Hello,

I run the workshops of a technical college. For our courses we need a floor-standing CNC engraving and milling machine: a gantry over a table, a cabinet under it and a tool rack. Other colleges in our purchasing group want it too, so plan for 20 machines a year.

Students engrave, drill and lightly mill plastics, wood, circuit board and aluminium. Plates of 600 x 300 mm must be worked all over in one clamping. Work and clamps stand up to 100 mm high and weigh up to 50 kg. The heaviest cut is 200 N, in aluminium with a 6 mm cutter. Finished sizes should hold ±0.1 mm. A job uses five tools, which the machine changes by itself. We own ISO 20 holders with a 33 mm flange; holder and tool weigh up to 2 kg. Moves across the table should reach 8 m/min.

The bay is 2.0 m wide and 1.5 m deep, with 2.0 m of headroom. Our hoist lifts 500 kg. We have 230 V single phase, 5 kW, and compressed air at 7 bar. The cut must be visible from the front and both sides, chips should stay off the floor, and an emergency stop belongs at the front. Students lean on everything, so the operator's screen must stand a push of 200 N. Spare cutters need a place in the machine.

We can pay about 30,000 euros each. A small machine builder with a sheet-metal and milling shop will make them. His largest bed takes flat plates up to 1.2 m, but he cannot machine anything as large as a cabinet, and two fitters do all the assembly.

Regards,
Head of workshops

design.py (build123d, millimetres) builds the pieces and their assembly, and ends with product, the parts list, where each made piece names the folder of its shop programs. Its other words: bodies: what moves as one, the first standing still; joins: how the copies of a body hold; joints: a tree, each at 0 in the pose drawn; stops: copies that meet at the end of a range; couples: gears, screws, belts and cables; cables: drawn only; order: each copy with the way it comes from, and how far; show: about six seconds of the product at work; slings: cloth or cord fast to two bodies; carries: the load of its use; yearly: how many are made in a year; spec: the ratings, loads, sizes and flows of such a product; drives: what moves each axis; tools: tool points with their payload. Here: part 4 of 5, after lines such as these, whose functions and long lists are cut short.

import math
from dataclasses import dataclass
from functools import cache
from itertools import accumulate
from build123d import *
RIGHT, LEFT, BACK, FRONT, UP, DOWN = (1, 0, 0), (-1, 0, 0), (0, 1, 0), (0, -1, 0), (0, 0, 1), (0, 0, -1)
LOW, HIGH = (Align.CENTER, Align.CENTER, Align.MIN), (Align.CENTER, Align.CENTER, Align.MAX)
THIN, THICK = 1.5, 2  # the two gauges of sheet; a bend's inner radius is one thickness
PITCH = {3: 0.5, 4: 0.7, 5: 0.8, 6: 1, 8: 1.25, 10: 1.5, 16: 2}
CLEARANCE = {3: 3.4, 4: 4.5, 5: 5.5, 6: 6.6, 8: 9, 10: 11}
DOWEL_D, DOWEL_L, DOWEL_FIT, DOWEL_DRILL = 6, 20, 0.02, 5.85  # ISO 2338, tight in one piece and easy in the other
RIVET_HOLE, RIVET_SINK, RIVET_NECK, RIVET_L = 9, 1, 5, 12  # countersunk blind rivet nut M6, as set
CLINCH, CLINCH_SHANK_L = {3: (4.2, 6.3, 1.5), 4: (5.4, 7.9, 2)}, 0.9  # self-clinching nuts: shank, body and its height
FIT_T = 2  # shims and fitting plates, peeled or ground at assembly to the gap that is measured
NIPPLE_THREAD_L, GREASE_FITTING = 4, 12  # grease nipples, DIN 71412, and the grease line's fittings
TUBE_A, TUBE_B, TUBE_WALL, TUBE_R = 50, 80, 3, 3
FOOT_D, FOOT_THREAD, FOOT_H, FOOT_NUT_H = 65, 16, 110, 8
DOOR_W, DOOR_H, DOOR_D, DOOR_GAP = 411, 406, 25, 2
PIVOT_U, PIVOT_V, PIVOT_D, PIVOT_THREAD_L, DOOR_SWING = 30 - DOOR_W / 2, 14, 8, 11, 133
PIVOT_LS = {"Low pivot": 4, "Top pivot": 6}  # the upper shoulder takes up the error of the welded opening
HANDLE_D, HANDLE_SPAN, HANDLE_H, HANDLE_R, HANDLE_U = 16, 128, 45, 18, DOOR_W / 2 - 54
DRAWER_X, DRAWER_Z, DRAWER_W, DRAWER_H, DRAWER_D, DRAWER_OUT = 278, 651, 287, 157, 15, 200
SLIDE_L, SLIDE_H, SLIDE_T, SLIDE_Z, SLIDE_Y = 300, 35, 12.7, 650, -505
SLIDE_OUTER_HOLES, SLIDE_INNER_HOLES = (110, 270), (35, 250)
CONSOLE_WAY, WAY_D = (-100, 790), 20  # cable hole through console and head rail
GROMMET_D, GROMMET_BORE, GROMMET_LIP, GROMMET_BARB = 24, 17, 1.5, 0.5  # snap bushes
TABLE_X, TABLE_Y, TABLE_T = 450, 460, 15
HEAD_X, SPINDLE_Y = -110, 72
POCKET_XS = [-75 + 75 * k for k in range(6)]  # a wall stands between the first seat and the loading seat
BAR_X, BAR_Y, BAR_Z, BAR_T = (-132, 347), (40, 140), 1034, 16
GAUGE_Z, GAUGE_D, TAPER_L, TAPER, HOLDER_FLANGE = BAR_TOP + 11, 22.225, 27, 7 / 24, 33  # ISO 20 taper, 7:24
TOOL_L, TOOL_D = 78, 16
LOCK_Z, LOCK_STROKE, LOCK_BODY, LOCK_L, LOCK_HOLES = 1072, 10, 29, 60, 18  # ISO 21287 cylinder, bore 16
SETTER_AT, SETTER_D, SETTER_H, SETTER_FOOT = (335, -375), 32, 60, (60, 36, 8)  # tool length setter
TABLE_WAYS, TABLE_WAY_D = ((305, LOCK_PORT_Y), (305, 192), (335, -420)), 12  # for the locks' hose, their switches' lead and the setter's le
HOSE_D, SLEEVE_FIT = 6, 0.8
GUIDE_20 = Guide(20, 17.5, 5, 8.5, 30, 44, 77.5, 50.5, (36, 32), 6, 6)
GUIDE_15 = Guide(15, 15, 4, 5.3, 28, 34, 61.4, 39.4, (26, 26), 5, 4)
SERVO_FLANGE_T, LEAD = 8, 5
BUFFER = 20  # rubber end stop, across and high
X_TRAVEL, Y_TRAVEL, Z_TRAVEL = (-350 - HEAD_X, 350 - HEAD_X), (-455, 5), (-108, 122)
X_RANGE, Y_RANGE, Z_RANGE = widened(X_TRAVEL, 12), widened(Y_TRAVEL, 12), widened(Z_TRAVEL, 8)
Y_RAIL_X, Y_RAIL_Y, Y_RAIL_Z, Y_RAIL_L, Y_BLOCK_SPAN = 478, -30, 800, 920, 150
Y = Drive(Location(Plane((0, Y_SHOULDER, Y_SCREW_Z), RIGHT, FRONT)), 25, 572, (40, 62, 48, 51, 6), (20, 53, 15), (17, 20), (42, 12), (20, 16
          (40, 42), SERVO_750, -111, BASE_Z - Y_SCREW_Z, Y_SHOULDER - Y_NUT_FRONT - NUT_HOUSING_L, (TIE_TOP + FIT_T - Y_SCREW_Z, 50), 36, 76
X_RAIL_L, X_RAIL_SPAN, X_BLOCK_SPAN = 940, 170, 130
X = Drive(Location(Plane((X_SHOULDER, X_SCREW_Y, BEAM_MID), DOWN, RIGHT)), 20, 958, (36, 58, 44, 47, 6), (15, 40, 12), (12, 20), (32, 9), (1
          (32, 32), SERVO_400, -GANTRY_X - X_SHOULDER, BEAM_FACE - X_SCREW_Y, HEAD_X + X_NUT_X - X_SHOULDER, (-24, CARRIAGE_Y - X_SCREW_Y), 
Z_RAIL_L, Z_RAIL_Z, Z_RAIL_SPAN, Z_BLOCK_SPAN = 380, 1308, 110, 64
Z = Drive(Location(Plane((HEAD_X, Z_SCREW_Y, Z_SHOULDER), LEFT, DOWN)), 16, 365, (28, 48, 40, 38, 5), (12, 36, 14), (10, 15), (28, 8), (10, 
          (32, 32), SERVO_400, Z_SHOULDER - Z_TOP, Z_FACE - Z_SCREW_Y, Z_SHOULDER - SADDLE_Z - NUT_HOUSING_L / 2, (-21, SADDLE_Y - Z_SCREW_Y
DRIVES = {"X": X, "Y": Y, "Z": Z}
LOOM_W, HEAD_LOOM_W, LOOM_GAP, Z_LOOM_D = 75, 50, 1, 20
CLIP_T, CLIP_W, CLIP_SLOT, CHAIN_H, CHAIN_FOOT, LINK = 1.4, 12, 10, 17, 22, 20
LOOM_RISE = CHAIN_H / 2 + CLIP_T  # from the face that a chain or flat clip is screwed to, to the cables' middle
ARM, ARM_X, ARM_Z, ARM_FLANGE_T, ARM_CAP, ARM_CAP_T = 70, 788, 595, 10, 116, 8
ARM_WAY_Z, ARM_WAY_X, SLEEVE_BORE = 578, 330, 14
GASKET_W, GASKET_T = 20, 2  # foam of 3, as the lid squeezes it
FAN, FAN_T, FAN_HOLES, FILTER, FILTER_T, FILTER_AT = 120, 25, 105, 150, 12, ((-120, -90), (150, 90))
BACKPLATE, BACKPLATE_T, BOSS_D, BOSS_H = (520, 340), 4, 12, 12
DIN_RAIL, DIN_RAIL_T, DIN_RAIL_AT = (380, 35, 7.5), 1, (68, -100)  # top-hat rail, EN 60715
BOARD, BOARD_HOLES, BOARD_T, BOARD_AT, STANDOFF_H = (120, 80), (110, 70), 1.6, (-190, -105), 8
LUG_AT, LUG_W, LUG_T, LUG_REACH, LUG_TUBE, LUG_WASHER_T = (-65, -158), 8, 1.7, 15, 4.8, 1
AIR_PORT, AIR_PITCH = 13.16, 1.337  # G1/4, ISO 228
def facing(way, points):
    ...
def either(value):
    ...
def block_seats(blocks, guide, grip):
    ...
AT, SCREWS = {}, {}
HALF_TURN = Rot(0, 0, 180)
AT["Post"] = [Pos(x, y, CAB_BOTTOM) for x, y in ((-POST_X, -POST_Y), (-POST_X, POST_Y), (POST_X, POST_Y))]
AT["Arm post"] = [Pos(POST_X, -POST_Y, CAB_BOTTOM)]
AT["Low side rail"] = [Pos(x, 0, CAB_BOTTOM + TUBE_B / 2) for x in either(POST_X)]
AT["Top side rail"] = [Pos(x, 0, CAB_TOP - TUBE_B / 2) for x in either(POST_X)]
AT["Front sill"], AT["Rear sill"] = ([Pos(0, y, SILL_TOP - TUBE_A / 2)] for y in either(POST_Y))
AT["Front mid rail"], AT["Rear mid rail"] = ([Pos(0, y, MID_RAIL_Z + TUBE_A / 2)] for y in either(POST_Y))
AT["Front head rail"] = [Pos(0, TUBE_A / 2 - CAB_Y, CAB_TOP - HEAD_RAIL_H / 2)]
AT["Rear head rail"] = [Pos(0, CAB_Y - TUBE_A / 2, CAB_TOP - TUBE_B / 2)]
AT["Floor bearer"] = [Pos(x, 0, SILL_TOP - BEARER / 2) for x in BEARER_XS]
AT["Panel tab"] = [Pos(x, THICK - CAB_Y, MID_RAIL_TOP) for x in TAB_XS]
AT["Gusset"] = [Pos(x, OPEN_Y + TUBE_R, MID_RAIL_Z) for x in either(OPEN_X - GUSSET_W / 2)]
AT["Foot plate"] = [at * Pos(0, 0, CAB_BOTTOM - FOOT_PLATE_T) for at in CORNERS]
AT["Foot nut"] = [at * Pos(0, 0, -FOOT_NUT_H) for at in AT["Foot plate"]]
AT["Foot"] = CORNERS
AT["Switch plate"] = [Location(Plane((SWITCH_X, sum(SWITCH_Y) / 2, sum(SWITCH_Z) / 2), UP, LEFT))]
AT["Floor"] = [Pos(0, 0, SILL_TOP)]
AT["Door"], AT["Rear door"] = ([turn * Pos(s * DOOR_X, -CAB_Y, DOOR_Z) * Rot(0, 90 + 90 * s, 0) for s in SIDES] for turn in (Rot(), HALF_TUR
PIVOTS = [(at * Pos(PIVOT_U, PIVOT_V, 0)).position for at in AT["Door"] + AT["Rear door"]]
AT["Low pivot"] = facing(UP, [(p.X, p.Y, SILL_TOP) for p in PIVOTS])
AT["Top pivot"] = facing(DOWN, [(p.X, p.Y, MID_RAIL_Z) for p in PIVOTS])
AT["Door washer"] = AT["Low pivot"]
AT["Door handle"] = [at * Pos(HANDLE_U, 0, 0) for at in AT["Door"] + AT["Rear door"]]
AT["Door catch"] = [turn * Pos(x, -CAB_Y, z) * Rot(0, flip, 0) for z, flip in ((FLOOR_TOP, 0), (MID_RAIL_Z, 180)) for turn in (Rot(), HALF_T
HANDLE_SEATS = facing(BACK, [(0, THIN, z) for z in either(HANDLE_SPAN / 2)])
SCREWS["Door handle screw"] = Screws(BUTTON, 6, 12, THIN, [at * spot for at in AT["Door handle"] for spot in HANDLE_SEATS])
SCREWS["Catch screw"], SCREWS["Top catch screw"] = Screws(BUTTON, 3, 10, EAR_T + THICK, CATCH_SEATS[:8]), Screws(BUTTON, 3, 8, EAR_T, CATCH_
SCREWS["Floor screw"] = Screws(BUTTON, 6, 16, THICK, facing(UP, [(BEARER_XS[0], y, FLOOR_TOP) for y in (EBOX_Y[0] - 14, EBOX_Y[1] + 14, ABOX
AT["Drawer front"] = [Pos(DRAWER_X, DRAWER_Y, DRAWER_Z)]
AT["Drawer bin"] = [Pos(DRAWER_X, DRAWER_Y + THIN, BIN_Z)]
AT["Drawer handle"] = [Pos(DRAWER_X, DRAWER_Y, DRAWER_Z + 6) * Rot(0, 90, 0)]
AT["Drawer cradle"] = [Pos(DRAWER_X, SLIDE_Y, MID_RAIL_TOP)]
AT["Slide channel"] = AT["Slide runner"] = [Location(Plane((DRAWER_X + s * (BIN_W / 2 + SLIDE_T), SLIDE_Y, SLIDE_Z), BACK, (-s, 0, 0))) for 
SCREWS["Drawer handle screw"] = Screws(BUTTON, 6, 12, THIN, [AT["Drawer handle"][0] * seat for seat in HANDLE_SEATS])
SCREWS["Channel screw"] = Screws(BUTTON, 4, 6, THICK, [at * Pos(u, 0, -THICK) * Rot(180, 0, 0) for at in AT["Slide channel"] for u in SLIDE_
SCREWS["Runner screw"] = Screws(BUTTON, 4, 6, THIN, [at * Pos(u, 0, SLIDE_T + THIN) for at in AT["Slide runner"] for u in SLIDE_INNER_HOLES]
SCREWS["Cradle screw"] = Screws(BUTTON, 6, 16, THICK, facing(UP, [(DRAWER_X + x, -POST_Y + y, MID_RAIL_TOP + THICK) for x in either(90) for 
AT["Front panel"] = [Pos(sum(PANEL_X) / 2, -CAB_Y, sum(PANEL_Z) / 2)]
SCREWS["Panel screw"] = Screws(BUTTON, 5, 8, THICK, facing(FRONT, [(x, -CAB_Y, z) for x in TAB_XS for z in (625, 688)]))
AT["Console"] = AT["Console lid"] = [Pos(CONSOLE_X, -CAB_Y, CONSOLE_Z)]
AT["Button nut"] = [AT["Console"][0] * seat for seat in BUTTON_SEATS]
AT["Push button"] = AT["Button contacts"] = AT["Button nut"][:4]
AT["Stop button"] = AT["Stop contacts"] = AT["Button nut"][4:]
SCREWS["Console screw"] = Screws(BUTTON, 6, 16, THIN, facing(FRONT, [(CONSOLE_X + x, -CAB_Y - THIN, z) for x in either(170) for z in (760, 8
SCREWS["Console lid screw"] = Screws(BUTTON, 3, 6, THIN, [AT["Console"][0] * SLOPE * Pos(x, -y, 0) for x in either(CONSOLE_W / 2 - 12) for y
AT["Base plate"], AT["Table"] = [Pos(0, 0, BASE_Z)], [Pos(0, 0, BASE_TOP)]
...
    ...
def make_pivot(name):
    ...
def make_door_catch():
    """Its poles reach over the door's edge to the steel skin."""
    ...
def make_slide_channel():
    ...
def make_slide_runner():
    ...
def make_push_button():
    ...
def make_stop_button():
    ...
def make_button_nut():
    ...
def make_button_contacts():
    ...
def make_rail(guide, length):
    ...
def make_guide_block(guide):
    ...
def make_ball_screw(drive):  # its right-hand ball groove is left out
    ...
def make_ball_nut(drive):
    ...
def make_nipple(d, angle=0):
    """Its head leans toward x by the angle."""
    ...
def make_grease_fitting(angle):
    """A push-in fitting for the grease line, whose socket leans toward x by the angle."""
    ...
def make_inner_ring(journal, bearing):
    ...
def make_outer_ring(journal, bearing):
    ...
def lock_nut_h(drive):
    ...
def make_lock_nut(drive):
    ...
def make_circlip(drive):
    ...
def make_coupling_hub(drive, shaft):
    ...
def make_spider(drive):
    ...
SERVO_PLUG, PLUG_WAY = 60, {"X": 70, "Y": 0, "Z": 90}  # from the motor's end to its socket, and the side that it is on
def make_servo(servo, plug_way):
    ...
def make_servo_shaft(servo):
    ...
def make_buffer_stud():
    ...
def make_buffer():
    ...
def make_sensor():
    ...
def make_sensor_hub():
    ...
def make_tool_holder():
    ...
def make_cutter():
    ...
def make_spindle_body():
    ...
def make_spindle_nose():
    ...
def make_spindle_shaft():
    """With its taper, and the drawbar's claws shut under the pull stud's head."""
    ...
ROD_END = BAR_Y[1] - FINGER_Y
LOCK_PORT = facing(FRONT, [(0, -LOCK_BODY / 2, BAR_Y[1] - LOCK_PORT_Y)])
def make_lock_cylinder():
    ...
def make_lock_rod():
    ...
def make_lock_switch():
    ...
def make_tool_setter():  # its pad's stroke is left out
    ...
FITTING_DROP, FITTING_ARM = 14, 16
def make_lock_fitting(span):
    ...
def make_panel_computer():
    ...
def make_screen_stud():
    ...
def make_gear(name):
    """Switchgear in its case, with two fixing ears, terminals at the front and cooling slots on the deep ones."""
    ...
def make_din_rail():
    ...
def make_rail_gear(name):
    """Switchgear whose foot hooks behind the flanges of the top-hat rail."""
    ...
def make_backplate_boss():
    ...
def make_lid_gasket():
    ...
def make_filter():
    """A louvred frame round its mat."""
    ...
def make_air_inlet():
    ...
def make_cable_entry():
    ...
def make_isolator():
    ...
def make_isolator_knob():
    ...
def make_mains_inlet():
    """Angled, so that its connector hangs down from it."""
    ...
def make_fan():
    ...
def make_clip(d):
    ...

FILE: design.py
def make_flat_clip(width):
    """Two bars with a rubber lining, which squeeze the cables that lie between them; the lining is left out"""
    reach = clip_reach(width) - 2
    with BuildPart() as clip:
        Box(2 * reach + CLIP_W, CLIP_W, 2 * LOOM_RISE, align=LOW)
        block(either(width / 2), either(CLIP_W), (LOOM_RISE - CLIP_SLOT / 2, LOOM_RISE + CLIP_SLOT / 2), Mode.SUBTRACT)
        bore(CLEARANCE[4], (0, 2 * LOOM_RISE), [Pos(u, 0) for u in either(reach)])
    return clip.part


def make_chain(name):
    """Its links and their pins are drawn as one thin-walled band with a window between each two crossbars"""
    width, way, length, feet = CHAINS[name]
    feet, (r, centre) = seen_from(name, feet), chain_loop(name)
    ends = [(at * Pos(0, 0, LOOM_RISE)).position for at in feet]
    with BuildPart() as chain:
        for wall, mode in ((CLIP_T, Mode.ADD), (0, Mode.SUBTRACT)):
            high = CHAIN_H + 2 * wall
            with BuildSketch(Plane.XZ) as band:
                with Locations((centre, r)):
                    Circle(r + high / 2)
                    Circle(r - high / 2, mode=Mode.SUBTRACT)
                    Rectangle(2 * r, 4 * r, align=(Align.MIN, Align.CENTER), mode=Mode.SUBTRACT)
                for end in ends:
                    with Locations((centre, end.Z)):
                        Rectangle(end.X + CHAIN_FOOT / 2 - centre, high, align=(Align.MIN, Align.CENTER))
            extrude(band.sketch, amount=width / 2 + wall, both=True, mode=mode)
        links = [Pos(centre + LINK * k, 0, end.Z) for end in ends for k in range(1, int((end.X - CHAIN_FOOT - centre) / LINK) + 1)]
        count = round(math.pi * r / LINK)
        with Locations(*links, *(Pos(centre, 0, r) * Rot(0, 180 * k / count, 0) * Pos(0, 0, -r) for k in range(count + 1))):
            Box(LINK / 2, width - 2, 2 * LOOM_RISE + 2, mode=Mode.SUBTRACT)
        with Locations(*[at * turn * Pos(width / 2, 0, 0) for at in feet for turn in (Rot(), HALF_TURN)]):
            Box(clip_reach(width) + CLIP_W / 2 - width / 2, CHAIN_FOOT, 2 * CLIP_T, align=(Align.MIN, Align.CENTER, Align.MIN))
        clear(name, f"{name} screw")
    return chain.part


def make_grommet():
    wall = TUBE_WALL
    inner, r, tip = GROMMET_BORE / 2, WAY_D / 2, -wall - 5
    with BuildPart() as grommet:
        turned([(inner, GROMMET_LIP), (GROMMET_D / 2, GROMMET_LIP), (GROMMET_D / 2, 0), (r - 0.05, 0), (r - 0.05, -wall), (r + GROMMET_BARB, -wall), (r - 0.5, tip), (inner, tip)])
        with PolarLocations(r, 6):  # slits between the barbs
            Box(6, 1, -tip, align=HIGH, mode=Mode.SUBTRACT)
    return grommet.part


def make_earth_lug():
    with BuildPart() as lug:
        barrel(LUG_W, (0, LUG_T))
        block((0, LUG_W / 2 + 1), either(LUG_W / 2), (0, LUG_T))
        barrel(LUG_TUBE, (LUG_W / 2, LUG_REACH), facing(RIGHT, [(0, 0, LUG_TUBE / 2 + 0.02)]))
        bore(3.1, (LUG_REACH / 2, LUG_REACH), facing(RIGHT, [(0, 0, LUG_TUBE / 2)]))
        bore(4.3, (0, LUG_T))
    return lug.part


def make_earth_washer():  # as it is pressed flat
    with BuildPart() as washer:
        barrel(LUG_W, (0, LUG_WASHER_T))
        Hole(4.3 / 2)
        with PolarLocations(LUG_W / 2, 11):
            Box(2, 0.3, LUG_WASHER_T, align=LOW, mode=Mode.SUBTRACT)
    return washer.part


def make_standoff():
    with BuildPart() as standoff:
        barrel(CLINCH[3][0], (0, BACKPLATE_T + STANDOFF_H))
        Hole(1.5)
    return standoff.part


def placed(name, piece):
    return [at * piece for at in AT[name]]

def screwed(name):
    screws = SCREWS[name]
    return [at * make_screw(screws.head, screws.d, screws.length) for at in screws.seats]


if __name__ == "__main__":
    assembly = Compound(children=[
        *placed("Post", make_post()),  # Post
        *placed("Arm post", make_arm_post()),  # Arm post
        *placed("Low side rail", make_low_side_rail()),  # Low side rail
        *placed("Top side rail", make_top_side_rail()),  # Top side rail
        *placed("Front sill", make_front_sill()),  # Front sill
        *placed("Rear sill", make_rear_sill()),  # Rear sill
        *placed("Front mid rail", make_front_mid_rail()),  # Front mid rail
        *placed("Rear mid rail", make_rear_mid_rail()),  # Rear mid rail
        *placed("Front head rail", make_front_head_rail()),  # Front head rail
        *placed("Rear head rail", make_rear_head_rail()),  # Rear head rail
        *placed("Floor bearer", make_floor_bearer()),  # Floor bearer
        *placed("Panel tab", make_panel_tab()),  # Panel tab
        *placed("Gusset", make_gusset()),  # Gusset
        *placed("Earth boss", make_earth_boss()),  # Earth boss
        *placed("Foot plate", make_foot_plate()),  # Foot plate
        *placed("Switch plate", make_switch_plate()),  # Switch plate
        *placed("Rail pad", make_rail_pad()),  # Rail pad
        *placed("Floor", make_floor()),  # Floor
        *placed("Door", make_door()),  # Door
        *placed("Rear door", make_door()),  # Rear door
        *placed("Drawer front", make_drawer_front()),  # Drawer front
        *placed("Drawer bin", make_drawer_bin()),  # Drawer bin
        *placed("Drawer cradle", make_drawer_cradle()),  # Drawer cradle
        *placed("Front panel", make_front_panel()),  # Front panel
        *placed("Console", make_console()),  # Console
        *placed("Console lid", make_console_lid()),  # Console lid
        *placed("Base plate", make_base_plate()),  # Base plate
        *placed("Skirt", make_skirt()),  # Skirt
        *placed("Table", make_table()),  # Table
        *placed("Front guard", make_front_guard()),  # Front guard
        *placed("Rear guard", make_rear_guard()),  # Rear guard
        *placed("Front pane", make_front_pane()),  # Front pane
        *placed("Side pane", make_side_pane()),  # Side pane
        *placed("Rack foot", make_rack_foot()),  # Rack foot
        *placed("Left rack post", make_left_rack_post()),  # Left rack post
        *placed("Right rack post", make_right_rack_post()),  # Right rack post
        *placed("Rack bar", make_rack_bar()),  # Rack bar
        *placed("Rack strip", make_rack_strip()),  # Rack strip
        *placed("Lock finger", make_lock_finger()),  # Lock finger
        *placed("Y motor bracket", make_y_motor_bracket()),  # Y motor bracket
        *placed("Cross tie", make_cross_tie()),  # Cross tie
        *placed("Y bracket", make_y_bracket()),  # Y bracket
        *placed("Bracket fitting plate", make_fitting_plate("Bracket fitting plate")),  # Bracket fitting plate
        *placed("Beam fitting plate", make_fitting_plate("Beam fitting plate")),  # Beam fitting plate
        *placed("Nut fitting plate", make_fitting_plate("Nut fitting plate")),  # Nut fitting plate
        *placed("Left upright", make_left_upright()),  # Left upright
        *placed("Right upright", make_right_upright()),  # Right upright
        *placed("Beam plate", make_beam_plate()),  # Beam plate
        *placed("Beam box", make_beam_box()),  # Beam box
        *placed("Beam pad", make_beam_pad()),  # Beam pad
        *placed("Beam flange", make_beam_flange()),  # Beam flange
        *placed("Motor end plate", make_motor_end_plate()),  # Motor end plate
        *placed("Far end plate", make_far_end_plate()),  # Far end plate
        *placed("Beam cover", make_beam_cover()),  # Beam cover
        *placed("Beam lid", make_beam_lid()),  # Beam lid
        *placed("Chain shelf", make_chain_shelf()),  # Chain shelf
        *placed("Chain arm", make_chain_arm()),  # Chain arm
        *placed("Carriage plate", make_carriage_plate()),  # Carriage plate
        *placed("Carriage shoe", make_carriage_shoe()),  # Carriage shoe
        *placed("Carriage strap", make_carriage_strap()),  # Carriage strap
        *placed("Z back plate", make_z_back_plate()),  # Z back plate
        *placed("Z top plate", make_z_top_plate()),  # Z top plate
        *placed("Z bottom plate", make_z_bottom_plate()),  # Z bottom plate
        *placed("Z side plate", make_z_side_plate()),  # Z side plate
        *placed("Z cover", make_z_cover()),  # Z cover
        *placed("Saddle", make_saddle()),  # Saddle
        *placed("Cheek", make_cheek()),  # Cheek
        *placed("Slide plate", make_slide_plate()),  # Slide plate
        *placed("Spindle adapter", make_spindle_adapter()),  # Spindle adapter
        *placed("Hood front", make_hood_front()),  # Hood front
        *placed("Hood side", make_hood_side()),  # Hood side
        *placed("Arm flange", make_arm_flange()),  # Arm flange
        *placed("Arm tube", make_arm_tube()),  # Arm tube
        *placed("Arm riser", make_arm_riser()),  # Arm riser
        *placed("Arm cap", make_arm_cap()),  # Arm cap
        *placed("Control box shell", make_control_box_shell()),  # Control box shell
        *placed("Control box bottom", make_control_box_bottom()),  # Control box bottom
        *placed("Control box top", make_control_box_top()),  # Control box top
        *placed("Control box face", make_control_box_face()),  # Control box face
        *placed("Electrical box", make_electrical_box()),  # Electrical box
        *placed("Electrical box bottom", make_electrical_box_bottom()),  # Electrical box bottom
        *placed("Electrical box rim", make_electrical_box_rim()),  # Electrical box rim
        *placed("Electrical box top", make_electrical_box_top()),  # Electrical box top
        *placed("Electrical box lid", make_electrical_box_lid()),  # Electrical box lid
        *placed("Backplate", make_backplate()),  # Backplate
        *placed("Relay board", make_relay_board()),  # Relay board
        *placed("Air box", make_air_box()),  # Air box
        *placed("Air box end", make_air_box_end()),  # Air box end
        *placed("Air box top", make_air_box_top()),  # Air box top
        *placed("Cable trough", make_cable_trough()),  # Cable trough
        *placed("X fixed housing", make_fixed_housing("X")),  # X fixed housing
        *placed("X tail housing", make_tail_housing("X")),  # X tail housing
        *placed("X bearing cap", make_bearing_cap("X")),  # X bearing cap
        *placed("X spacer", make_spacer("X")),  # X spacer
        *placed("X nut housing", make_nut_housing("X")),  # X nut housing
        *placed("Y fixed housing", make_fixed_housing("Y")),  # Y fixed housing
        *placed("Y tail housing", make_tail_housing("Y")),  # Y tail housing
        *placed("Y bearing cap", make_bearing_cap("Y")),  # Y bearing cap
        *placed("Y spacer", make_spacer("Y")),  # Y spacer
        *placed("Y nut housing", make_nut_housing("Y")),  # Y nut housing
        *placed("Z fixed housing", make_fixed_housing("Z")),  # Z fixed housing
        *placed("Z bearing cap", make_bearing_cap("Z")),  # Z bearing cap
        *placed("Z spacer", make_spacer("Z")),  # Z spacer
        *placed("Z nut housing", make_nut_housing("Z")),  # Z nut housing
        *placed("X rail", make_rail(GUIDE_20, X_RAIL_L)),  # X rail
        *placed("X block", make_guide_block(GUIDE_20)),  # X block
        *placed("X screw", make_ball_screw(X)),  # X screw
        *placed("X nut", make_ball_nut(X)),  # X nut
        *placed("X bearing inner", make_inner_ring(X.journal[0], X.bearing)),  # X bearing inner
        *placed("X tail inner", make_inner_ring(X.tail[0], X.tail_bearing)),  # X tail inner
        *placed("X bearing outer", make_outer_ring(X.journal[0], X.bearing)),  # X bearing outer
        *placed("X tail outer", make_outer_ring(X.tail[0], X.tail_bearing)),  # X tail outer
        *placed("X lock nut", make_lock_nut(X)),  # X lock nut
        *placed("X circlip", make_circlip(X)),  # X circlip
        *placed("X screw hub", make_coupling_hub(X, X.stub[0])),  # X screw hub
        *placed("X spider", make_spider(X)),  # X spider
        *placed("X motor hub", make_coupling_hub(X, X.servo.shaft)),  # X motor hub
        *placed("X motor", make_servo(X.servo, PLUG_WAY["X"])),  # X motor
        *placed("X rotor", make_servo_shaft(X.servo)),  # X rotor
        *placed("X buffer", make_buffer()),  # X buffer
        *placed("X buffer stud", make_buffer_stud()),  # X buffer stud
        *placed("X housing dowel", make_dowel()),  # X housing dowel
        *placed("X sensor", make_sensor()),  # X sensor
        *placed("X hub", make_sensor_hub()),  # X hub
        *placed("Y rail", make_rail(GUIDE_20, Y_RAIL_L)),  # Y rail
        *placed("Y block", make_guide_block(GUIDE_20)),  # Y block
        *placed("Y screw", make_ball_screw(Y)),  # Y screw
        *placed("Y nut", make_ball_nut(Y)),  # Y nut
        *placed("Y bearing inner", make_inner_ring(Y.journal[0], Y.bearing)),  # Y bearing inner
        *placed("Y tail inner", make_inner_ring(Y.tail[0], Y.tail_bearing)),  # Y tail inner
        *placed("Y bearing outer", make_outer_ring(Y.journal[0], Y.bearing)),  # Y bearing outer
        *placed("Y tail outer", make_outer_ring(Y.tail[0], Y.tail_bearing)),  # Y tail outer
        *placed("Y lock nut", make_lock_nut(Y)),  # Y lock nut
        *placed("Y circlip", make_circlip(Y)),  # Y circlip
        *placed("Y screw hub", make_coupling_hub(Y, Y.stub[0])),  # Y screw hub
        *placed("Y spider", make_spider(Y)),  # Y spider
        *placed("Y motor hub", make_coupling_hub(Y, Y.servo.shaft)),  # Y motor hub
        *placed("Y motor", make_servo(Y.servo, PLUG_WAY["Y"])),  # Y motor
        *placed("Y rotor", make_servo_shaft(Y.servo)),  # Y rotor
        *placed("Y buffer", make_buffer()),  # Y buffer
        *placed("Y buffer stud", make_buffer_stud()),  # Y buffer stud
        *placed("Y housing dowel", make_dowel()),  # Y housing dowel
        *placed("Y sensor", make_sensor()),  # Y sensor
        *placed("Y hub", make_sensor_hub()),  # Y hub
        *placed("Z rail", make_rail(GUIDE_15, Z_RAIL_L)),  # Z rail
        *placed("Z block", make_guide_block(GUIDE_15)),  # Z block
        *placed("Z screw", make_ball_screw(Z)),  # Z screw
        *placed("Z nut", make_ball_nut(Z)),  # Z nut
        *placed("Z bearing inner", make_inner_ring(Z.journal[0], Z.bearing)),  # Z bearing inner
        *placed("Z tail inner", make_inner_ring(Z.tail[0], Z.tail_bearing)),  # Z tail inner
        *placed("Z bearing outer", make_outer_ring(Z.journal[0], Z.bearing)),  # Z bearing outer
        *placed("Z tail outer", make_outer_ring(Z.tail[0], Z.tail_bearing)),  # Z tail outer
        *placed("Z lock nut", make_lock_nut(Z)),  # Z lock nut
        *placed("Z circlip", make_circlip(Z)),  # Z circlip
        *placed("Z screw hub", make_coupling_hub(Z, Z.stub[0])),  # Z screw hub
        *placed("Z spider", make_spider(Z)),  # Z spider
        *placed("Z motor hub", make_coupling_hub(Z, Z.servo.shaft)),  # Z motor hub
        *placed("Z motor", make_servo(Z.servo, PLUG_WAY["Z"])),  # Z motor
        *placed("Z rotor", make_servo_shaft(Z.servo)),  # Z rotor
        *placed("Z buffer", make_buffer()),  # Z buffer
        *placed("Z buffer stud", make_buffer_stud()),  # Z buffer stud
        *placed("Z housing dowel", make_dowel()),  # Z housing dowel
        *placed("Z sensor", make_sensor()),  # Z sensor
        *placed("Z hub", make_sensor_hub()),  # Z hub
        *placed("Upright dowel", make_dowel()),  # Upright dowel
        *placed("Beam dowel", make_dowel()),  # Beam dowel
        *placed("Shoe dowel", make_dowel()),  # Shoe dowel
        *placed("Motor bracket dowel", make_dowel()),  # Motor bracket dowel
        *placed("End plate dowel", make_dowel()),  # End plate dowel
        *placed("Z top dowel", make_dowel()),  # Z top dowel
        *placed("Z bottom dowel", make_dowel()),  # Z bottom dowel
        *placed("Saddle dowel", make_dowel()),  # Saddle dowel
        *placed("Slide plate dowel", make_dowel()),  # Slide plate dowel
        *placed("Adapter dowel", make_dowel()),  # Adapter dowel
        *placed("Spindle dowel", make_dowel()),  # Spindle dowel
        *placed("Base shim", make_ring(CLEARANCE[6], 24, FIT_T)),  # Base shim
        *placed("X nipple", make_nipple(6, 45)),  # X nipple
        *placed("Y nipple", make_nipple(6, 45)),  # Y nipple
        *placed("Z nipple", make_nipple(4)),  # Z nipple
        *placed("X nut nipple", make_nipple(6)),  # X nut nipple
        *placed("Y nut nipple", make_nipple(6)),  # Y nut nipple
        *placed("Z nut nipple", make_nipple(6, 45)),  # Z nut nipple
        *placed("Grease union", make_grease_fitting(0)),  # Grease union
        *placed("Grease elbow", make_grease_fitting(90)),  # Grease elbow
        *placed("Foot", make_foot()),  # Foot
        *placed("Foot nut", make_nut(FOOT_THREAD, 24, FOOT_NUT_H)),  # Foot nut
        *placed("Low pivot", make_pivot("Low pivot")),  # Low pivot
        *placed("Top pivot", make_pivot("Top pivot")),  # Top pivot
        *placed("Door washer", make_ring(8.4, 16, DOOR_GAP)),  # Door washer
        *placed("Door handle", make_handle()),  # Door handle
        *placed("Drawer handle", make_handle()),  # Drawer handle
        *placed("Door catch", make_door_catch()),  # Door catch
        *placed("Slide channel", make_slide_channel()),  # Slide channel
        *placed("Slide runner", make_slide_runner()),  # Slide runner
        *placed("Push button", make_push_button()),  # Push button
        *placed("Stop button", make_stop_button()),  # Stop button
        *placed("Button nut", make_button_nut()),  # Button nut
        *placed("Button contacts", make_button_contacts()),  # Button contacts
        *placed("Stop contacts", make_button_contacts()),  # Stop contacts
        *placed("Lock cylinder", make_lock_cylinder()),  # Lock cylinder
        *placed("Lock rod", make_lock_rod()),  # Lock rod
        *placed("Lock tee", make_lock_fitting(either(FITTING_ARM))),  # Lock tee
        *placed("Lock elbow", make_lock_fitting((-5, FITTING_ARM))),  # Lock elbow
        *placed("Lock switch", make_lock_switch()),  # Lock switch
        *placed("Tool setter", make_tool_setter()),  # Tool setter
        *placed("Table sleeve", make_ring(HOSE_D, TABLE_WAY_D + SLEEVE_FIT, TABLE_T)),  # Table sleeve
        *placed("Air inlet", make_air_inlet()),  # Air inlet
        *placed("Y chain", make_chain("Y chain")),  # Y chain
        *placed("X chain", make_chain("X chain")),  # X chain
        *placed("Rivet nut", make_rivet_nut()),  # Rivet nut
        *placed("Clinch nut", make_clinch_nut(4)),  # Clinch nut
        *placed("Small clinch nut", make_clinch_nut(3)),  # Small clinch nut
        *placed("Pane nut", make_stop_nut()),  # Pane nut
        *placed("Tool holder", make_tool_holder()),  # Tool holder
        *placed("Cutter", make_cutter()),  # Cutter
        *placed("Spindle body", make_spindle_body()),  # Spindle body
        *placed("Spindle nose", make_spindle_nose()),  # Spindle nose
        *placed("Spindle shaft", make_spindle_shaft()),  # Spindle shaft
        *placed("Panel computer", make_panel_computer()),  # Panel computer
        *placed("Screen stud", make_screen_stud()),  # Screen stud
        *placed("Screen nut", make_nut(4, 7, 3.2)),  # Screen nut
        *placed("Cable entry", make_cable_entry()),  # Cable entry
        *placed("Isolator", make_isolator()),  # Isolator
        *placed("Isolator knob", make_isolator_knob()),  # Isolator knob
        *placed("Mains inlet", make_mains_inlet()),  # Mains inlet
        *placed("Fan", make_fan()),  # Fan
        *placed("Filter", make_filter()),  # Filter
        *placed("Lid gasket", make_lid_gasket()),  # Lid gasket
        *placed("Backplate boss", make_backplate_boss()),  # Backplate boss
        *placed("DIN rail", make_din_rail()),  # DIN rail
        *placed("Loom clip", make_flat_clip(LOOM_W)),  # Loom clip
        *placed("Shelf clip", make_flat_clip(HEAD_LOOM_W)),  # Shelf clip
        *placed("Head clip", make_clip(Z_LOOM_D)),  # Head clip
        *screwed("Loom clip screw"),  # Loom clip screw
        *screwed("Shelf clip screw"),  # Shelf clip screw
        *screwed("Head clip screw"),  # Head clip screw
        *placed("Rail grommet", make_grommet()),  # Rail grommet
        *placed("Arm sleeve", make_ring(SLEEVE_BORE, WAY_D + SLEEVE_FIT, TUBE_A + ARM_FLANGE_T)),  # Arm sleeve
        *placed("Earth lug", make_earth_lug()),  # Earth lug
        *placed("Earth washer", make_earth_washer()),  # Earth washer
        *screwed("Earth screw"),  # Earth screw
        *placed("Standoff", make_standoff()),  # Standoff
        *placed("Servo drive", make_gear("Servo drive")),  # Servo drive
        *placed("Inverter", make_gear("Inverter")),  # Inverter
        *placed("Power supply", make_gear("Power supply")),  # Power supply
        *placed("Mains filter", make_gear("Mains filter")),  # Mains filter
        *placed("Breaker", make_rail_gear("Breaker")),  # Breaker
        *placed("Control breaker", make_rail_gear("Control breaker")),  # Control breaker
        *placed("Drive breaker", make_rail_gear("Drive breaker")),  # Drive breaker
        *placed("End stop", make_rail_gear("End stop")),  # End stop
        *placed("Contactor", make_rail_gear("Contactor")),  # Contactor
        *placed("Safety relay", make_rail_gear("Safety relay")),  # Safety relay
        *placed("Bus coupler", make_rail_gear("Bus coupler")),  # Bus coupler
        *placed("Terminal block", make_rail_gear("Terminal block")),  # Terminal block
        *placed("Air regulator", make_gear("Air regulator")),  # Air regulator
        *placed("Air valve", make_gear("Air valve")),  # Air valve
        *placed("Seal regulator", make_gear("Seal regulator")),  # Seal regulator
        *screwed("Door handle screw"),  # Door handle screw
        *screwed("Catch screw"),  # Catch screw
        *screwed("Floor screw"),  # Floor screw
        *screwed("Drawer handle screw"),  # Drawer handle screw
        *screwed("Channel screw"),  # Channel screw
        *screwed("Runner screw"),  # Runner screw
        *screwed("Cradle screw"),  # Cradle screw
        *screwed("Panel screw"),  # Panel screw
        *screwed("Console screw"),  # Console screw
        *screwed("Console lid screw"),  # Console lid screw
        *screwed("Base screw"),  # Base screw
        *screwed("Skirt screw"),  # Skirt screw
        *screwed("Table screw"),  # Table screw
        *screwed("Guard screw"),  # Guard screw
        *screwed("Pane screw"),  # Pane screw
        *screwed("Rack post screw"),  # Rack post screw
        *screwed("Rack foot screw"),  # Rack foot screw
        *screwed("Rack bar screw"),  # Rack bar screw
        *screwed("Rack strip screw"),  # Rack strip screw
        *screwed("Strip middle screw"),  # Strip middle screw
        *screwed("Cylinder screw"),  # Cylinder screw
        *screwed("Finger screw"),  # Finger screw
        *screwed("Y rail screw"),  # Y rail screw
        *screwed("Y block screw"),  # Y block screw
        *screwed("X rail screw"),  # X rail screw
        *screwed("X block screw"),  # X block screw
        *screwed("Z rail screw"),  # Z rail screw
        *screwed("Z block screw"),  # Z block screw
        *screwed("X housing screw"),  # X housing screw
        *screwed("X cap screw"),  # X cap screw
        *screwed("X nut screw"),  # X nut screw
        *screwed("X carrier screw"),  # X carrier screw
        *screwed("X motor screw"),  # X motor screw
        *screwed("Y housing screw"),  # Y housing screw
        *screwed("Y cap screw"),  # Y cap screw
        *screwed("Y nut screw"),  # Y nut screw
        *screwed("Y carrier screw"),  # Y carrier screw
        *screwed("Y motor screw"),  # Y motor screw
        *screwed("Z housing screw"),  # Z housing screw
        *screwed("Z cap screw"),  # Z cap screw
        *screwed("Z nut screw"),  # Z nut screw
        *screwed("Z carrier screw"),  # Z carrier screw
        *screwed("Z motor screw"),  # Z motor screw
        *screwed("X sensor screw"),  # X sensor screw
        *screwed("X hub screw"),  # X hub screw
        *screwed("Y sensor screw"),  # Y sensor screw
        *screwed("Y hub screw"),  # Y hub screw
        *screwed("Z sensor screw"),  # Z sensor screw
        *screwed("Z hub screw"),  # Z hub screw
        *screwed("Bracket screw"),  # Bracket screw
        *screwed("Upright screw"),  # Upright screw
        *screwed("Upright side screw"),  # Upright side screw
        *screwed("Beam screw"),  # Beam screw
        *screwed("End plate screw"),  # End plate screw
        *screwed("Beam box screw"),  # Beam box screw
        *screwed("Beam cover screw"),  # Beam cover screw
        *screwed("Beam lid screw"),  # Beam lid screw
        *screwed("Shoe rear screw"),  # Shoe rear screw
        *screwed("Shoe front screw"),  # Shoe front screw
        *screwed("Strap rear screw"),  # Strap rear screw
        *screwed("Strap front screw"),  # Strap front screw
        *screwed("Z top screw"),  # Z top screw
        *screwed("Z bottom screw"),  # Z bottom screw
        *screwed("Z side screw"),  # Z side screw
        *screwed("Z cover screw"),  # Z cover screw
        *screwed("Cheek screw"),  # Cheek screw
        *screwed("Slide plate screw"),  # Slide plate screw
        *screwed("Adapter screw"),  # Adapter screw
        *screwed("Spindle screw"),  # Spindle screw
        *screwed("Hood screw"),  # Hood screw
        *screwed("Arm screw"),  # Arm screw
        *screwed("Control box screw"),  # Control box screw
        *screwed("Face screw"),  # Face screw
        *screwed("Gear screw"),  # Gear screw
        *screwed("Air gear screw"),  # Air gear screw
        *screwed("Box foot screw"),  # Box foot screw
        *screwed("Backplate screw"),  # Backplate screw
        *screwed("Box lid screw"),  # Box lid screw
        *screwed("Entry screw"),  # Entry screw
        *screwed("Board screw"),  # Board screw
        *screwed("Fan screw"),  # Fan screw
        *screwed("Inlet screw"),  # Inlet screw
        *screwed("Isolator screw"),  # Isolator screw
        *screwed("Trough screw"),  # Trough screw
        *screwed("Motor bracket screw"),  # Motor bracket screw
        *screwed("Y chain screw"),  # Y chain screw
        *screwed("X chain screw"),  # X chain screw
        *screwed("Top catch screw"),  # Top catch screw
        *screwed("Rail pad screw"),  # Rail pad screw
        *screwed("Setter screw"),  # Setter screw
        *screwed("Beam flange screw"),  # Beam flange screw
        *screwed("Chain shelf screw"),  # Chain shelf screw
        *screwed("Chain arm screw"),  # Chain arm screw
        *screwed("DIN rail screw"),  # DIN rail screw
        *screwed("Filter screw"),  # Filter screw
    ])

# ---------------------------------------------------------------- the parts list

def places_of(name):
    return AT[name] if name in AT else SCREWS[name].seats


def copies(*names):
    return [f"{name}-{k + 1}" for name in names for k in range(len(places_of(name)))]


def nuts_in(*pieces):
    """The rivet nuts and clinch nuts of these pieces: each copy with its place."""
    return {f"{name}-{k + 1}": at for name, nuts in SET_NUTS.items() for k, (owner, at) in enumerate(nuts) if owner.split("-")[0] in pieces}


def of_axis(axis, *parts):
    return [f"{axis} {part}" for part in parts if f"{axis} {part}" in {**AT, **SCREWS}]


def xyz(point):
    return [round(value, 3) + 0.0 for value in point]


def thread(d, seat, start, end, male=False, pitch=None):
    return {"male": male, "d": d, "pitch": pitch or PITCH[d], "from": xyz((seat * Pos(0, 0, start)).position), "to": xyz((seat * Pos(0, 0, end)).position)}


def tapped(d, seats, start, end):
    return [thread(d, seat, start, end) for seat in seats]


def bought(name, material, finish, grams, **more):
    return {"bought": name, "material": material, "finish": finish, "grams": grams, **more}


STEEL, SHEET, ALUMINIUM, HERE = "mild steel S235", "steel DC01", "aluminium 6061-T6", Location()
FRAME = ("Post", "Arm post", "Low side rail", "Top side rail", "Front sill", "Rear sill", "Front mid rail", "Rear mid rail", "Front head rail", "Rear head rail", "Floor bearer", "Panel tab", "Gusset", "Earth boss", "Switch plate")
HOUSINGS = [name for axis in DRIVES for name in of_axis(axis, "fixed housing", "tail housing", "bearing cap", "nut housing")]
MADE = [
    (STEEL, "#737d92 paint", FRAME), (STEEL, "#5a1a16 paint", ["Foot plate"]), (STEEL, "#a39aa8 paint", ["Arm flange", "Arm tube", "Arm riser", "Arm cap"]),
    (STEEL, "#46555a paint", ["Beam box", "Beam pad", "Beam flange", "Chain arm"]), (STEEL, "blackened steel", ["Y nut housing", "X spacer", "Y spacer", "Z spacer", "Lock finger"]),
    (SHEET, "ground steel", FITTING_PLATES), (SHEET, "#46555a paint", ["Chain shelf"]),
    (SHEET, "#737d92 paint", ["Floor", "Drawer cradle", "Cable trough"]), (SHEET, "#747638 paint", ["Door", "Drawer front", "Drawer bin"]), (SHEET, "#2e8070 paint", ["Front panel", "Control box face"]),
    (SHEET, "#6b5530 paint", ["Console"]), (SHEET, "white paint", ["Console lid"]), (SHEET, "#b08850 paint", ["Skirt"]), (SHEET, "#5a655e paint", ["Front guard", "Rear guard"]),
    (SHEET, "#3e3f73 paint", ["Beam cover"]), (SHEET, "#5fd3c6 paint", ["Beam lid"]), (SHEET, "#7a6078 paint", ["Z cover"]), (SHEET, "#74463f paint", ["Hood front", "Hood side"]),
    (SHEET, "#c010c0 paint", ["Control box shell", "Control box bottom", "Control box top"]), (SHEET, "#5b6288 paint", ["Electrical box", "Electrical box top", "Electrical box bottom", "Electrical box rim", "Electrical box lid"]),
    (SHEET, "#a5500f paint", ["Air box", "Air box end", "Air box top"]), (STEEL, "zinc steel", ["Backplate"]), ("PC", "clear", ["Front pane", "Side pane"]), ("FR4", "green plastic", ["Relay board"]),
    # aluminium is anodised and dyed, so that no paint lies in a clamped joint or on a seat
    *[(ALUMINIUM, f"{dye} anodised aluminium", names) for dye, names in (
        ("#b08850", ["Base plate", "Z back plate"]), ("#d36c6a", ["Table"]), ("#5a1a16", ["Rack foot", "Left rack post", "Right rack post"]), ("#b79fb5", ["Rack bar", "Rack strip"]),
        ("#a08080", ["Left upright", "Right upright"]), ("#2f6a30", ["Y bracket", "Z side plate"]), ("#6e6c10", ["Motor end plate", "Far end plate"]),
        ("#d8d820", ["Z top plate", "Z bottom plate"]), ("#2e8070", ["Saddle", "Cheek", "Slide plate"]), ("#737d92", ["Cross tie"]))],
    (ALUMINIUM, "aluminium", ["Rail pad", "Beam plate", "Y motor bracket", "Carriage plate", "Carriage shoe", "Carriage strap", "Spindle adapter",
                              *(name for name in HOUSINGS if name != "Y nut housing")]),
]
PIECES = {name: {"folder": name.lower().replace(" ", "_"), "material": material, "finish": finish} for material, finish, names in MADE for name in names}
PIECES["Rear door"] = {**PIECES["Door"], "finish": "#5f7f78 paint"}
PIECES.update({name: {"bought": f"{screws.head} M{screws.d}x{screws.length}"} for name, screws in SCREWS.items()})
PIECES.update({name: {"bought": f"ISO2338 {DOWEL_D}x{DOWEL_L}"} for name in AT if name.endswith("dowel")})

# For each axis: guide, rail length, kg a metre of rail, grams of a block, of the screw and of the nut; the two bearings; the motor and its grams
CATALOGUE = {"X": (GUIDE_20, X_RAIL_L, 2.2, 300, 2300, 340, "7002", "6002", "AC servo motor 230 V 400 W 1.3 N m 3000 rpm with encoder", 1900),
             "Y": (GUIDE_20, Y_RAIL_L, 2.2, 300, 2280, 400, "7004", "6004", "AC servo motor 230 V 750 W 2.4 N m 3000 rpm with encoder", 2700),
             "Z": (GUIDE_15, Z_RAIL_L, 1.45, 180, 580, 190, "7001", "6000", "AC servo motor 230 V 400 W 1.3 N m 3000 rpm with encoder and 24 V brake", 2200)}
for axis, (guide, length, per_metre, block_g, screw_g, nut_g, pair, tail, motor, motor_g) in CATALOGUE.items():
    drive = DRIVES[axis]
    journal, journal_l, journal_thread = drive.journal
    rail, ball_screw = f"profile rail and carriage {guide.size}, {length} long", f"ball screw and nut {drive.d} x {LEAD}, thread {drive.thread} long"
    bearing = f"angular contact ball bearing {pair}, {journal} x {drive.bearing[0]} x {drive.bearing[1]}, sealed"
    coupling = f"jaw coupling {drive.coupling[0]} x {drive.coupling[1]}, clamp hubs {drive.stub[0]} and {drive.servo.shaft}"
    stop = f"rubber buffer {BUFFER} x {BUFFER} with stud M6"
    PIECES.update({
        f"{axis} rail": bought(rail, "bearing steel", "ground steel", round(per_metre * length)),
        f"{axis} block": bought(rail, "bearing steel", "ground steel", block_g,
                                threads=tapped(guide.screw, block_seats([HERE], guide, 0), 0, -guide.depth) + tapped(guide.nipple, [block_port(guide)], 0, -NIPPLE_THREAD_L - 1)),
        f"{axis} screw": bought(ball_screw, "bearing steel", "bright steel", screw_g, threads=[thread(journal, HERE, -journal_l, journal_thread - journal_l, True, 1)]),
        f"{axis} nut": bought(ball_screw, "bearing steel", "grey steel", nut_g, threads=tapped(6, [nut_port(drive)], 0, -NIPPLE_THREAD_L - 1)),
        f"{axis} bearing inner": bought(bearing, "bearing steel", "bright steel", journal - 5),
        f"{axis} bearing outer": bought(bearing, "bearing steel", "bright steel", 3 * journal - 20),
        f"{axis} tail inner": {"bought": f"BEARING {tail}"},
        f"{axis} tail outer": {"bought": f"BEARING {tail}"},
        f"{axis} lock nut": bought(f"self-locking bearing nut M{journal}x1", "steel", "blackened steel", journal, threads=[thread(journal, HERE, 0, lock_nut_h(drive), pitch=1)]),
        f"{axis} circlip": bought(f"shaft circlip DIN 471 {drive.tail[0]} x {drive.tail[3] - 0.1:g}, groove {drive.tail[2]} x {drive.tail[3]}", "spring steel", "blackened spring steel", drive.tail[0] / 20),
        f"{axis} screw hub": bought(coupling, "aluminium", "aluminium", drive.coupling[1] - 5),
        f"{axis} spider": bought(coupling, "TPU", "red plastic", 3),
        f"{axis} motor hub": bought(coupling, "aluminium", "aluminium", drive.coupling[1] - 7),
        f"{axis} motor": bought(motor, "aluminium", "black paint", motor_g - 100),
        f"{axis} rotor": bought(motor, "steel", "bright steel", 100),
        f"{axis} buffer": bought(stop, "rubber", "black rubber", 6),
        f"{axis} buffer stud": bought(stop, "steel", "zinc steel", 7, threads=[thread(6, HERE, 0, -10, True)]),
        f"{axis} sensor": bought("inductive proximity switch 24 V PNP, 8 wide, 2.5 mm range", "PBT", "yellow plastic", 8),
        f"{axis} hub": bought("sensor hub 24 V, four M8 sockets", "PBT", "black plastic", 45),
    })

SPINDLE = "tool-changing spindle motor ISO 20, 220 V 2.2 kW 24000 rpm, fan cooled, air release, seal and taper air, with clamp sensors and thermal switch"
CYLINDER = f"compact air cylinder ISO 21287, bore 16, stroke {LOCK_STROKE}, sprung out"
SLIDE, ISOLATOR = f"ball slide {SLIDE_H} x {SLIDE_L}, opens {DRAWER_OUT}, 20 kg, with hold-in detent", "enclosed main switch 230 V 32 A, two poles, lockable, IP65"
PUSH, STOP = "flush push button 22 mm, 24 V 3 A, 1 NO", "emergency stop button 22 mm, head 30, turn to release, 24 V 3 A, 2 NC"
HANDLE = bought(f"bow handle {HANDLE_SPAN} x {HANDLE_H}, tapped M6", "aluminium", "aluminium", 95, threads=tapped(6, HANDLE_SEATS, -THIN, -14 - THIN))
PIECES.update({
    "Foot": bought(f"levelling foot {FOOT_D}, M{FOOT_THREAD}", "steel", "zinc steel", 480, threads=[thread(FOOT_THREAD, HERE, 36, FOOT_H, True)]),
    "Foot nut": {"bought": f"ISO4035 M{FOOT_THREAD}"},
    **{name: bought(f"shoulder screw {PIVOT_D} x {length}, M6", "steel", "blackened steel", 7, threads=[thread(6, HERE, 0, -PIVOT_THREAD_L, True)]) for name, length in PIVOT_LS.items()},

    "Door handle": HANDLE, "Drawer handle": HANDLE,
    "Door washer": bought("thrust washer 8.4 x 16 x 2", "PA6", "white plastic", 0.3),
    "Door catch": bought("magnetic catch 50 x 17, 2 kg", "PA6", "black plastic", 25),
    "Slide channel": bought(SLIDE, "steel", "zinc steel", 190, threads=tapped(4, [Pos(u, 0) for u in SLIDE_OUTER_HOLES], 0, 3.5)),
    "Slide runner": bought(SLIDE, "steel", "zinc steel", 140, threads=tapped(4, [Pos(u, 0) for u in SLIDE_INNER_HOLES], SLIDE_T, 5.1)),
    "Push button": bought(PUSH, "zinc", "grey steel", 20, threads=[thread(22, HERE, 0, -12, True, 1)]),
    "Stop button": bought(STOP, "PA6", "red plastic", 20, threads=[thread(22, HERE, 0, -12, True, 1)]),
    "Button nut": bought("panel nut M22x1", "PA6", "black plastic", 2, threads=[thread(22, HERE, -THIN, -THIN - 5, pitch=1)]),
    "Button contacts": bought(PUSH, "PA6", "black plastic", 22),
    "Stop contacts": bought(STOP, "PA6", "black plastic", 22),
    "Lock cylinder": bought(CYLINDER, "aluminium", "#1f4a2a paint", 85, threads=tapped(4, [Pos(u, u) for u in either(LOCK_HOLES / 2)], 0, -9) + tapped(5, LOCK_PORT, 0, -4.5)),
    "Lock rod": bought(CYLINDER, "stainless steel", "bright steel", 25, threads=[thread(4, HERE, ROD_END, ROD_END - 10)]),
    **{f"Lock {kind}": bought(f"swivelling push-in {kind} M5, tube {HOSE_D}", "brass", "nickel", 8, threads=[thread(5, HERE, 0, 3.5, True)]) for kind in ("tee", "elbow")},
    "Table sleeve": bought(f"rubber hose {TABLE_WAY_D + SLEEVE_FIT} x {HOSE_D}, {TABLE_T} long", "rubber NBR", "black rubber", 2),
    "Air inlet": bought("compressed air coupling plug, bore 7.2, G1/4", "brass", "nickel", 22, threads=[thread(AIR_PORT, HERE, 0, -8, True, AIR_PITCH)]),
    **{name: bought(f"cable chain {width} x {CHAIN_H}, radius {chain_loop(name)[0]:.0f}, {length} long, with separators, end brackets and tie combs", "PA6", "black plastic", round(0.4 * length), flexible=True)
       for name, (width, way, length, feet) in CHAINS.items()},
    "Base shim": bought(f"laminated shim washer {CLEARANCE[6]} x 24 x {FIT_T}, peels in leaves of 0.05", "stainless steel", "bright steel", 6),
    **{name: bought(f"grease nipple DIN 71412, M{d}, {form}", "steel", "zinc steel", round(d ** 3 / 60, 1), threads=[thread(d, HERE, 0, -NIPPLE_THREAD_L, True)])
       for d, form, names in ((6, "45 degrees", ("X nipple", "Y nipple", "Z nut nipple")), (6, "straight", ("X nut nipple", "Y nut nipple")), (4, "straight", ("Z nipple",))) for name in names},
    **{f"Grease {kind}": bought(f"push-in {kind} M6 for grease line 4", "brass", "nickel", 7, threads=[thread(6, HERE, 0, -NIPPLE_THREAD_L, True)]) for kind in ("union", "elbow")},
    "Lock switch": bought("snap-in reed switch 24 V for a cylinder's T-slot", "PA6", "black plastic", 1),
    "Tool setter": bought(f"tool length setter 24 V, pad 20, {SETTER_H} high, IP67", "stainless steel", "grey steel", 260),
    "Rivet nut": bought("blind rivet nut M6, countersunk head, sheet 1.5-4.5, steel", "steel", "zinc steel", 3.4, threads=[thread(6, HERE, -RIVET_NECK, -RIVET_L)]),
    "Clinch nut": {"bought": "CLINCH M4"}, "Small clinch nut": {"bought": "CLINCH M3"}, "Pane nut": {"bought": "ISO10511 M4"},
    "Tool holder": bought("shrink-fit tool holder ISO 20, bore 6, with pull stud", "tool steel", "blackened steel", 120),
    "Cutter": bought(f"two-flute end mill {TOOL_D}, shank 6", "carbide", "#8a7a4a paint", 45),
    "Spindle body": bought(SPINDLE, "aluminium", "#757c9c paint", 8100, threads=tapped(8, seen_from("Spindle body", SCREWS["Spindle screw"].seats), -11, -27)),
    "Spindle nose": bought(SPINDLE, "steel", "#5a1a16 paint", 2100),
    "Spindle shaft": bought(SPINDLE, "steel", "blackened steel", 800),
    "Panel computer": bought("CNC controller with touch screen, 24 V 30 W, EtherCAT", "aluminium", "#740d6e plastic", 2100),
    "Screen stud": bought("weld stud M4 x 10, ISO 13918 PT, steel 4.8, copper plated", STEEL, "copper plated steel", 0.9, threads=[thread(4, HERE, 2, 10, True)]),
    "Screen nut": {"bought": "ISO4032 M4"},
    "Cable entry": bought("cable entry plate with fourteen strain-relief grommets, IP54", "PA6", "black plastic", 120),
    "Isolator": bought(ISOLATOR, "PC", "grey plastic", 330),
    "Isolator knob": bought(ISOLATOR, "PA6", "red plastic", 30),
    "Mains inlet": bought("angled wall inlet IEC 60309, 230 V 32 A, 2P+E, IP44", "PA6", "blue plastic", 280),
    "Fan": bought(f"fan {FAN} x {FAN_T}, 24 V 5 W, 70 m3/h through its filters", "PBT", "black plastic", 170, threads=tapped(4, FAN_SPOTS, 0, FAN_T)),
    "Filter": bought(f"louvred filter with mat and seal for a {FAN} fan, IP54", "ABS", "light grey plastic", 140),
    "Lid gasket": bought(f"self-adhesive foam strip {GASKET_W} x 3, closed cell", "rubber EPDM", "black rubber", 20),
    "Backplate boss": bought(f"weld stud with female thread M6, {BOSS_D} x {BOSS_H}", STEEL, "copper plated steel", 8, threads=[thread(6, HERE, BOSS_H, 2)]),
    "DIN rail": bought(f"top-hat rail EN 60715, 35 x 7.5, {DIN_RAIL[0]} long", "steel", "zinc steel", 130),
    **{name: bought(f"flat cable clamp, opening {width} x {CLIP_SLOT}, rubber lined", "PA6", "black plastic", 0.3 * width) for name, width in FLAT_CLIPS.items()},
    "Head clip": bought(f"nylon P-clip {Z_LOOM_D} mm, {CLIP_W} wide, M4, black", "PA6", "black plastic", 2),
    "Rail grommet": bought(f"nylon snap bush (open grommet) for a {WAY_D} mm hole, bore {GROMMET_BORE}, {TUBE_WALL} mm panel", "PA6", "black plastic", 1.2, flexible=True),
    "Arm sleeve": bought(f"rubber hose {WAY_D + SLEEVE_FIT} x {SLEEVE_BORE}, {TUBE_A + ARM_FLANGE_T} long", "rubber", "black rubber", 10),
    "Earth lug": bought("bare ring terminal 4 mm2, M4", "copper, tinned", "tin", 1.5),
    "Earth washer": bought("serrated lock washer M4, DIN 6798 A", "spring steel", "zinc steel", 0.2),
    "Standoff": {"bought": f"STANDOFF M3x{STANDOFF_H + BACKPLATE_T}"},
    "Servo drive": bought("servo drive 230 V 750 W, 4.2 A, 12.6 A peak, EtherCAT, safe torque off, brake output", "ABS", "black plastic", 1100),
    "Inverter": bought("spindle inverter 230 V 2.2 kW 10 A, 0 to 800 Hz, EtherCAT, safe torque off", "ABS", "dark grey plastic", 1800),
    "Power supply": bought("enclosed power supply 230 V to 24 V 6.5 A 150 W", "aluminium", "aluminium", 480),
    "Mains filter": bought("mains filter 230 V 30 A", "steel", "zinc steel", 420),
    **{name: bought(f"{what}, for top-hat rail 35", "PA6", f"{colour} plastic", grams) for name, what, colour, grams in (
        ("Breaker", "circuit breaker 230 V 25 A, two poles", "white", 230), ("Control breaker", "circuit breaker 230 V 6 A, one pole and neutral", "white", 120),
        ("Drive breaker", "circuit breaker 230 V 10 A, one pole and neutral", "white", 120), ("Contactor", "contactor 230 V 32 A, coil 24 V, with mirror contact", "grey", 500),
        ("Safety relay", "two-channel safety relay 24 V with monitored reset, feedback input, and prompt and delayed contacts", "yellow", 320),
        ("Bus coupler", "EtherCAT coupler 24 V 5 W, 32 inputs and 8 outputs", "light grey", 330), ("Terminal block", "terminal block 12 ways with earth bar, 32 A", "grey", 150),
        ("End stop", "snap-on end stop", "grey", 10))},

    "Air regulator": bought("filter regulator G1/4, 5 micron, with gauge and pressure switch", "aluminium", "grey paint", 450,
                            threads=[thread(AIR_PORT, *seen_from("Air regulator", AT["Air inlet"]), 0, -10, pitch=AIR_PITCH)]),
    "Air valve": bought("solenoid valve 3/2, 24 V 2.5 W", "aluminium", "aluminium", 140),
    "Seal regulator": bought("miniature pressure regulator 0.5 to 7 bar, with gauge and push-in ports for 6 mm hose", "aluminium", "grey paint", 110),
})

# ---------------------------------------------------------------- what moves

LOCKS, DOORS = range(1, len(POCKET_XS) + 1), dict(enumerate(copies("Door", "Rear door"), 1))
TURNING = ("screw", "bearing inner", "spacer", "lock nut", "tail inner", "circlip", "screw hub", "spider", "motor hub", "rotor")
STANDING = ("rail", "rail screw", "fixed housing", "tail housing", "housing dowel", "housing screw", "bearing outer", "tail outer", "bearing cap", "cap screw", "motor", "motor screw",
            "buffer", "buffer stud", "sensor", "sensor screw", "hub", "hub screw")
RIDING = ("block", "block screw", "nut", "nut screw", "nut housing", "carrier screw", "nipple", "nut nipple")
BODIES = {
    "frame": copies(*FRAME),
    "gantry": copies(*of_axis("Y", *RIDING), *of_axis("X", *STANDING), "Cross tie", "Y bracket", "Left upright", "Right upright", "Beam plate", "Beam box", "Motor end plate", "Far end plate", "Beam cover",
                     "Beam lid", "Upright dowel", "Beam dowel", "Bracket screw", "Upright screw", "Upright side screw", "Beam screw", "End plate screw", "Beam box screw", "Beam cover screw", "Beam lid screw",
                     "Beam pad", "Beam flange", "Beam flange screw", *FITTING_PLATES, "End plate dowel", "Grease union", "Grease elbow", "Chain shelf", "Chain shelf screw", "Loom clip", "Loom clip screw", "X chain")
    + [*copies("Y chain screw")[2:], *copies("X chain screw")[:2], "Shelf clip-1", *copies("Shelf clip screw")[:2], *nuts_in("Chain shelf"), "Earth lug-4", "Earth washer-4", "Earth screw-4"],
    "carriage": copies(*of_axis("X", *RIDING), *of_axis("Z", *STANDING), "Carriage plate", "Carriage shoe", "Carriage strap", "Z back plate", "Z top plate", "Z bottom plate", "Z side plate", "Z cover",
                       "Shoe dowel", "Z top dowel", "Z bottom dowel", "Shoe rear screw", "Shoe front screw", "Strap rear screw", "Strap front screw", "Z top screw", "Z bottom screw", "Z side screw", "Z cover screw",
                       "Chain arm", "Chain arm screw")
    + [*copies("X chain screw")[2:], "Shelf clip-2", *copies("Shelf clip screw")[2:], "Head clip-1", "Head clip screw-1"],
    "slide": copies(*of_axis("Z", *RIDING), "Saddle", "Cheek", "Slide plate", "Spindle adapter", "Spindle body", "Spindle nose", "Hood front", "Hood side", "Saddle dowel", "Slide plate dowel", "Adapter dowel",
                    "Spindle dowel", "Cheek screw", "Slide plate screw", "Adapter screw", "Spindle screw", "Hood screw")
    + ["Head clip-2", "Head clip screw-2"],
    "spindle": ["Spindle shaft-1", "Tool holder-1", "Cutter-1"],
    "drawer": copies("Drawer front", "Drawer bin", "Drawer handle", "Drawer handle screw", "Slide runner", "Runner screw"),
    **{f"{axis} screw": copies(*of_axis(axis, *TURNING)) for axis in DRIVES},
    **{f"lock {k}": [f"Lock rod-{k}", f"Lock finger-{k}", f"Finger screw-{k}"] for k in LOCKS},
    **{f"door {k}": [DOORS[k], f"Door handle-{k}", f"Door handle screw-{2 * k - 1}", f"Door handle screw-{2 * k}"] for k in DOORS},
}
# Joint, the bodies that it lies between, direction, range, the piece that meets the buffers, rated and peak thrust, speed
AXES = {"Y": ("frame", "gantry", BACK, Y_RANGE, "Y nut housing-1", 2700, 8000, 167), "X": ("gantry", "carriage", RIGHT, X_RANGE, "Carriage plate-1", 1400, 4300, 167),
        "Z": ("carriage", "slide", UP, Z_RANGE, "Saddle-1", 1400, 4300, 83)}
CLEAR_OF_RACK = {"X": {"Z": Z_TRAVEL[1]}, "Y": {"Z": Z_TRAVEL[1]}, "Z": {"Y": -300}}  # the head stands in the rack: it lifts before it travels, and sinks only over the table
JOINTS, STOPS, COUPLES, MOTORS = [], [], [], []
for axis, (on, moves, way, span, striker, rated, peak, speed) in AXES.items():
    drive = DRIVES[axis]
    along = Plane(drive.at).z_dir.dot(Vector(way))
    JOINTS += [{"name": axis, "type": "slide", "on": on, "moves": moves, "at": xyz(AT[f"{axis} nut"][0].position), "axis": way, "range": span, "after": CLEAR_OF_RACK[axis]},
               {"name": f"{axis} screw", "type": "hinge", "on": on, "moves": f"{axis} screw", "at": xyz(drive.at.position), "axis": way}]
    STOPS += [{"joint": axis, "at": end, "between": [striker, f"{axis} buffer-{k + 1}"]} for k, end in enumerate(span[::round(along)])]
    COUPLES.append({"follows": f"{axis} screw", "drive": axis, "ratio": -360 / LEAD, "between": [f"{axis} screw-1", f"{axis} nut-1"], "unit": True})
    MOTORS.append({"joint": axis, "by": [f"{axis} motor-1", f"{axis} rotor-1"], "rated": rated, "peak": peak, "speed": speed, "brake": axis == "Z"})
JOINTS += [{"name": "spindle", "type": "hinge", "on": "slide", "moves": "spindle", "at": [HEAD_X, SPINDLE_Y, GAUGE_Z], "axis": DOWN},
           {"name": "drawer", "type": "slide", "on": "frame", "moves": "drawer", "at": [DRAWER_X, SLIDE_Y, SLIDE_Z], "axis": FRONT, "range": [0, DRAWER_OUT]}]
MOTORS.append({"joint": "spindle", "by": ["Spindle body-1", "Spindle shaft-1"], "rated": 0.88, "peak": 1.3, "speed": 24000 * 6})
STOPS += [{"joint": "drawer", "at": end, "between": ["Slide runner-1", "Slide channel-1"]} for end in (0, DRAWER_OUT)]
for k, x in zip(LOCKS, POCKET_XS):  # one valve opens all the locks together; the head lifts a tool only when all their switches have closed
    JOINTS.append({"name": f"lock {k}", "type": "slide", "on": "frame", "moves": f"lock {k}", "at": [x, BAR_Y[1], LOCK_Z], "axis": BACK, "range": [0, LOCK_STROKE]})
    STOPS += [{"joint": f"lock {k}", "at": end, "between": [f"Lock rod-{k}", f"Lock cylinder-{k}"]} for end in (0, LOCK_STROKE)]
    MOTORS.append({"joint": f"lock {k}", "by": [f"Lock cylinder-{k}", f"Lock rod-{k}"], "rated": 70, "peak": 80, "speed": 100})  # 90 N at 6 bar, less its spring
for k, pivot, post in zip(DOORS, PIVOTS, ("Post-1", "Arm post-1", "Post-3", "Post-2")):
    JOINTS.append({"name": f"door {k}", "type": "hinge", "on": "frame", "moves": f"door {k}", "at": xyz(pivot), "axis": DOWN if k % 2 else UP, "range": [0, DOOR_SWING], "holds_by": [f"Door catch-{k}", DOORS[k]]})
    STOPS += [{"joint": f"door {k}", "at": 0, "between": [DOORS[k], f"Door catch-{k}"]}, {"joint": f"door {k}", "at": DOOR_SWING, "between": [DOORS[k], post]}]


def joined(kind, one, *others):
    return [[one, other, kind] for other in others]


JOINS = [
    *joined("weld", "Post-1", "Low side rail-1", "Top side rail-1", "Front sill-1", "Front mid rail-1", "Front head rail-1", "Foot plate-1", "Switch plate-1"),
    *joined("weld", "Post-2", "Low side rail-1", "Top side rail-1", "Rear sill-1", "Rear mid rail-1", "Rear head rail-1", "Foot plate-4"),
    *joined("weld", "Post-3", "Low side rail-2", "Top side rail-2", "Rear sill-1", "Rear mid rail-1", "Rear head rail-1", "Foot plate-3"),
    *joined("weld", "Arm post-1", "Low side rail-2", "Top side rail-2", "Front sill-1", "Front mid rail-1", "Front head rail-1", "Foot plate-2"),
    *joined("weld", "Front sill-1", *copies("Floor bearer")), *joined("weld", "Rear sill-1", *copies("Floor bearer")),
    *joined("weld", "Front mid rail-1", *copies("Panel tab", "Earth boss")), *joined("weld", "Front head rail-1", *copies("Panel tab")),
    *joined("weld", "Gusset-1", "Post-2", "Rear mid rail-1"), *joined("weld", "Gusset-2", "Post-3", "Rear mid rail-1"),
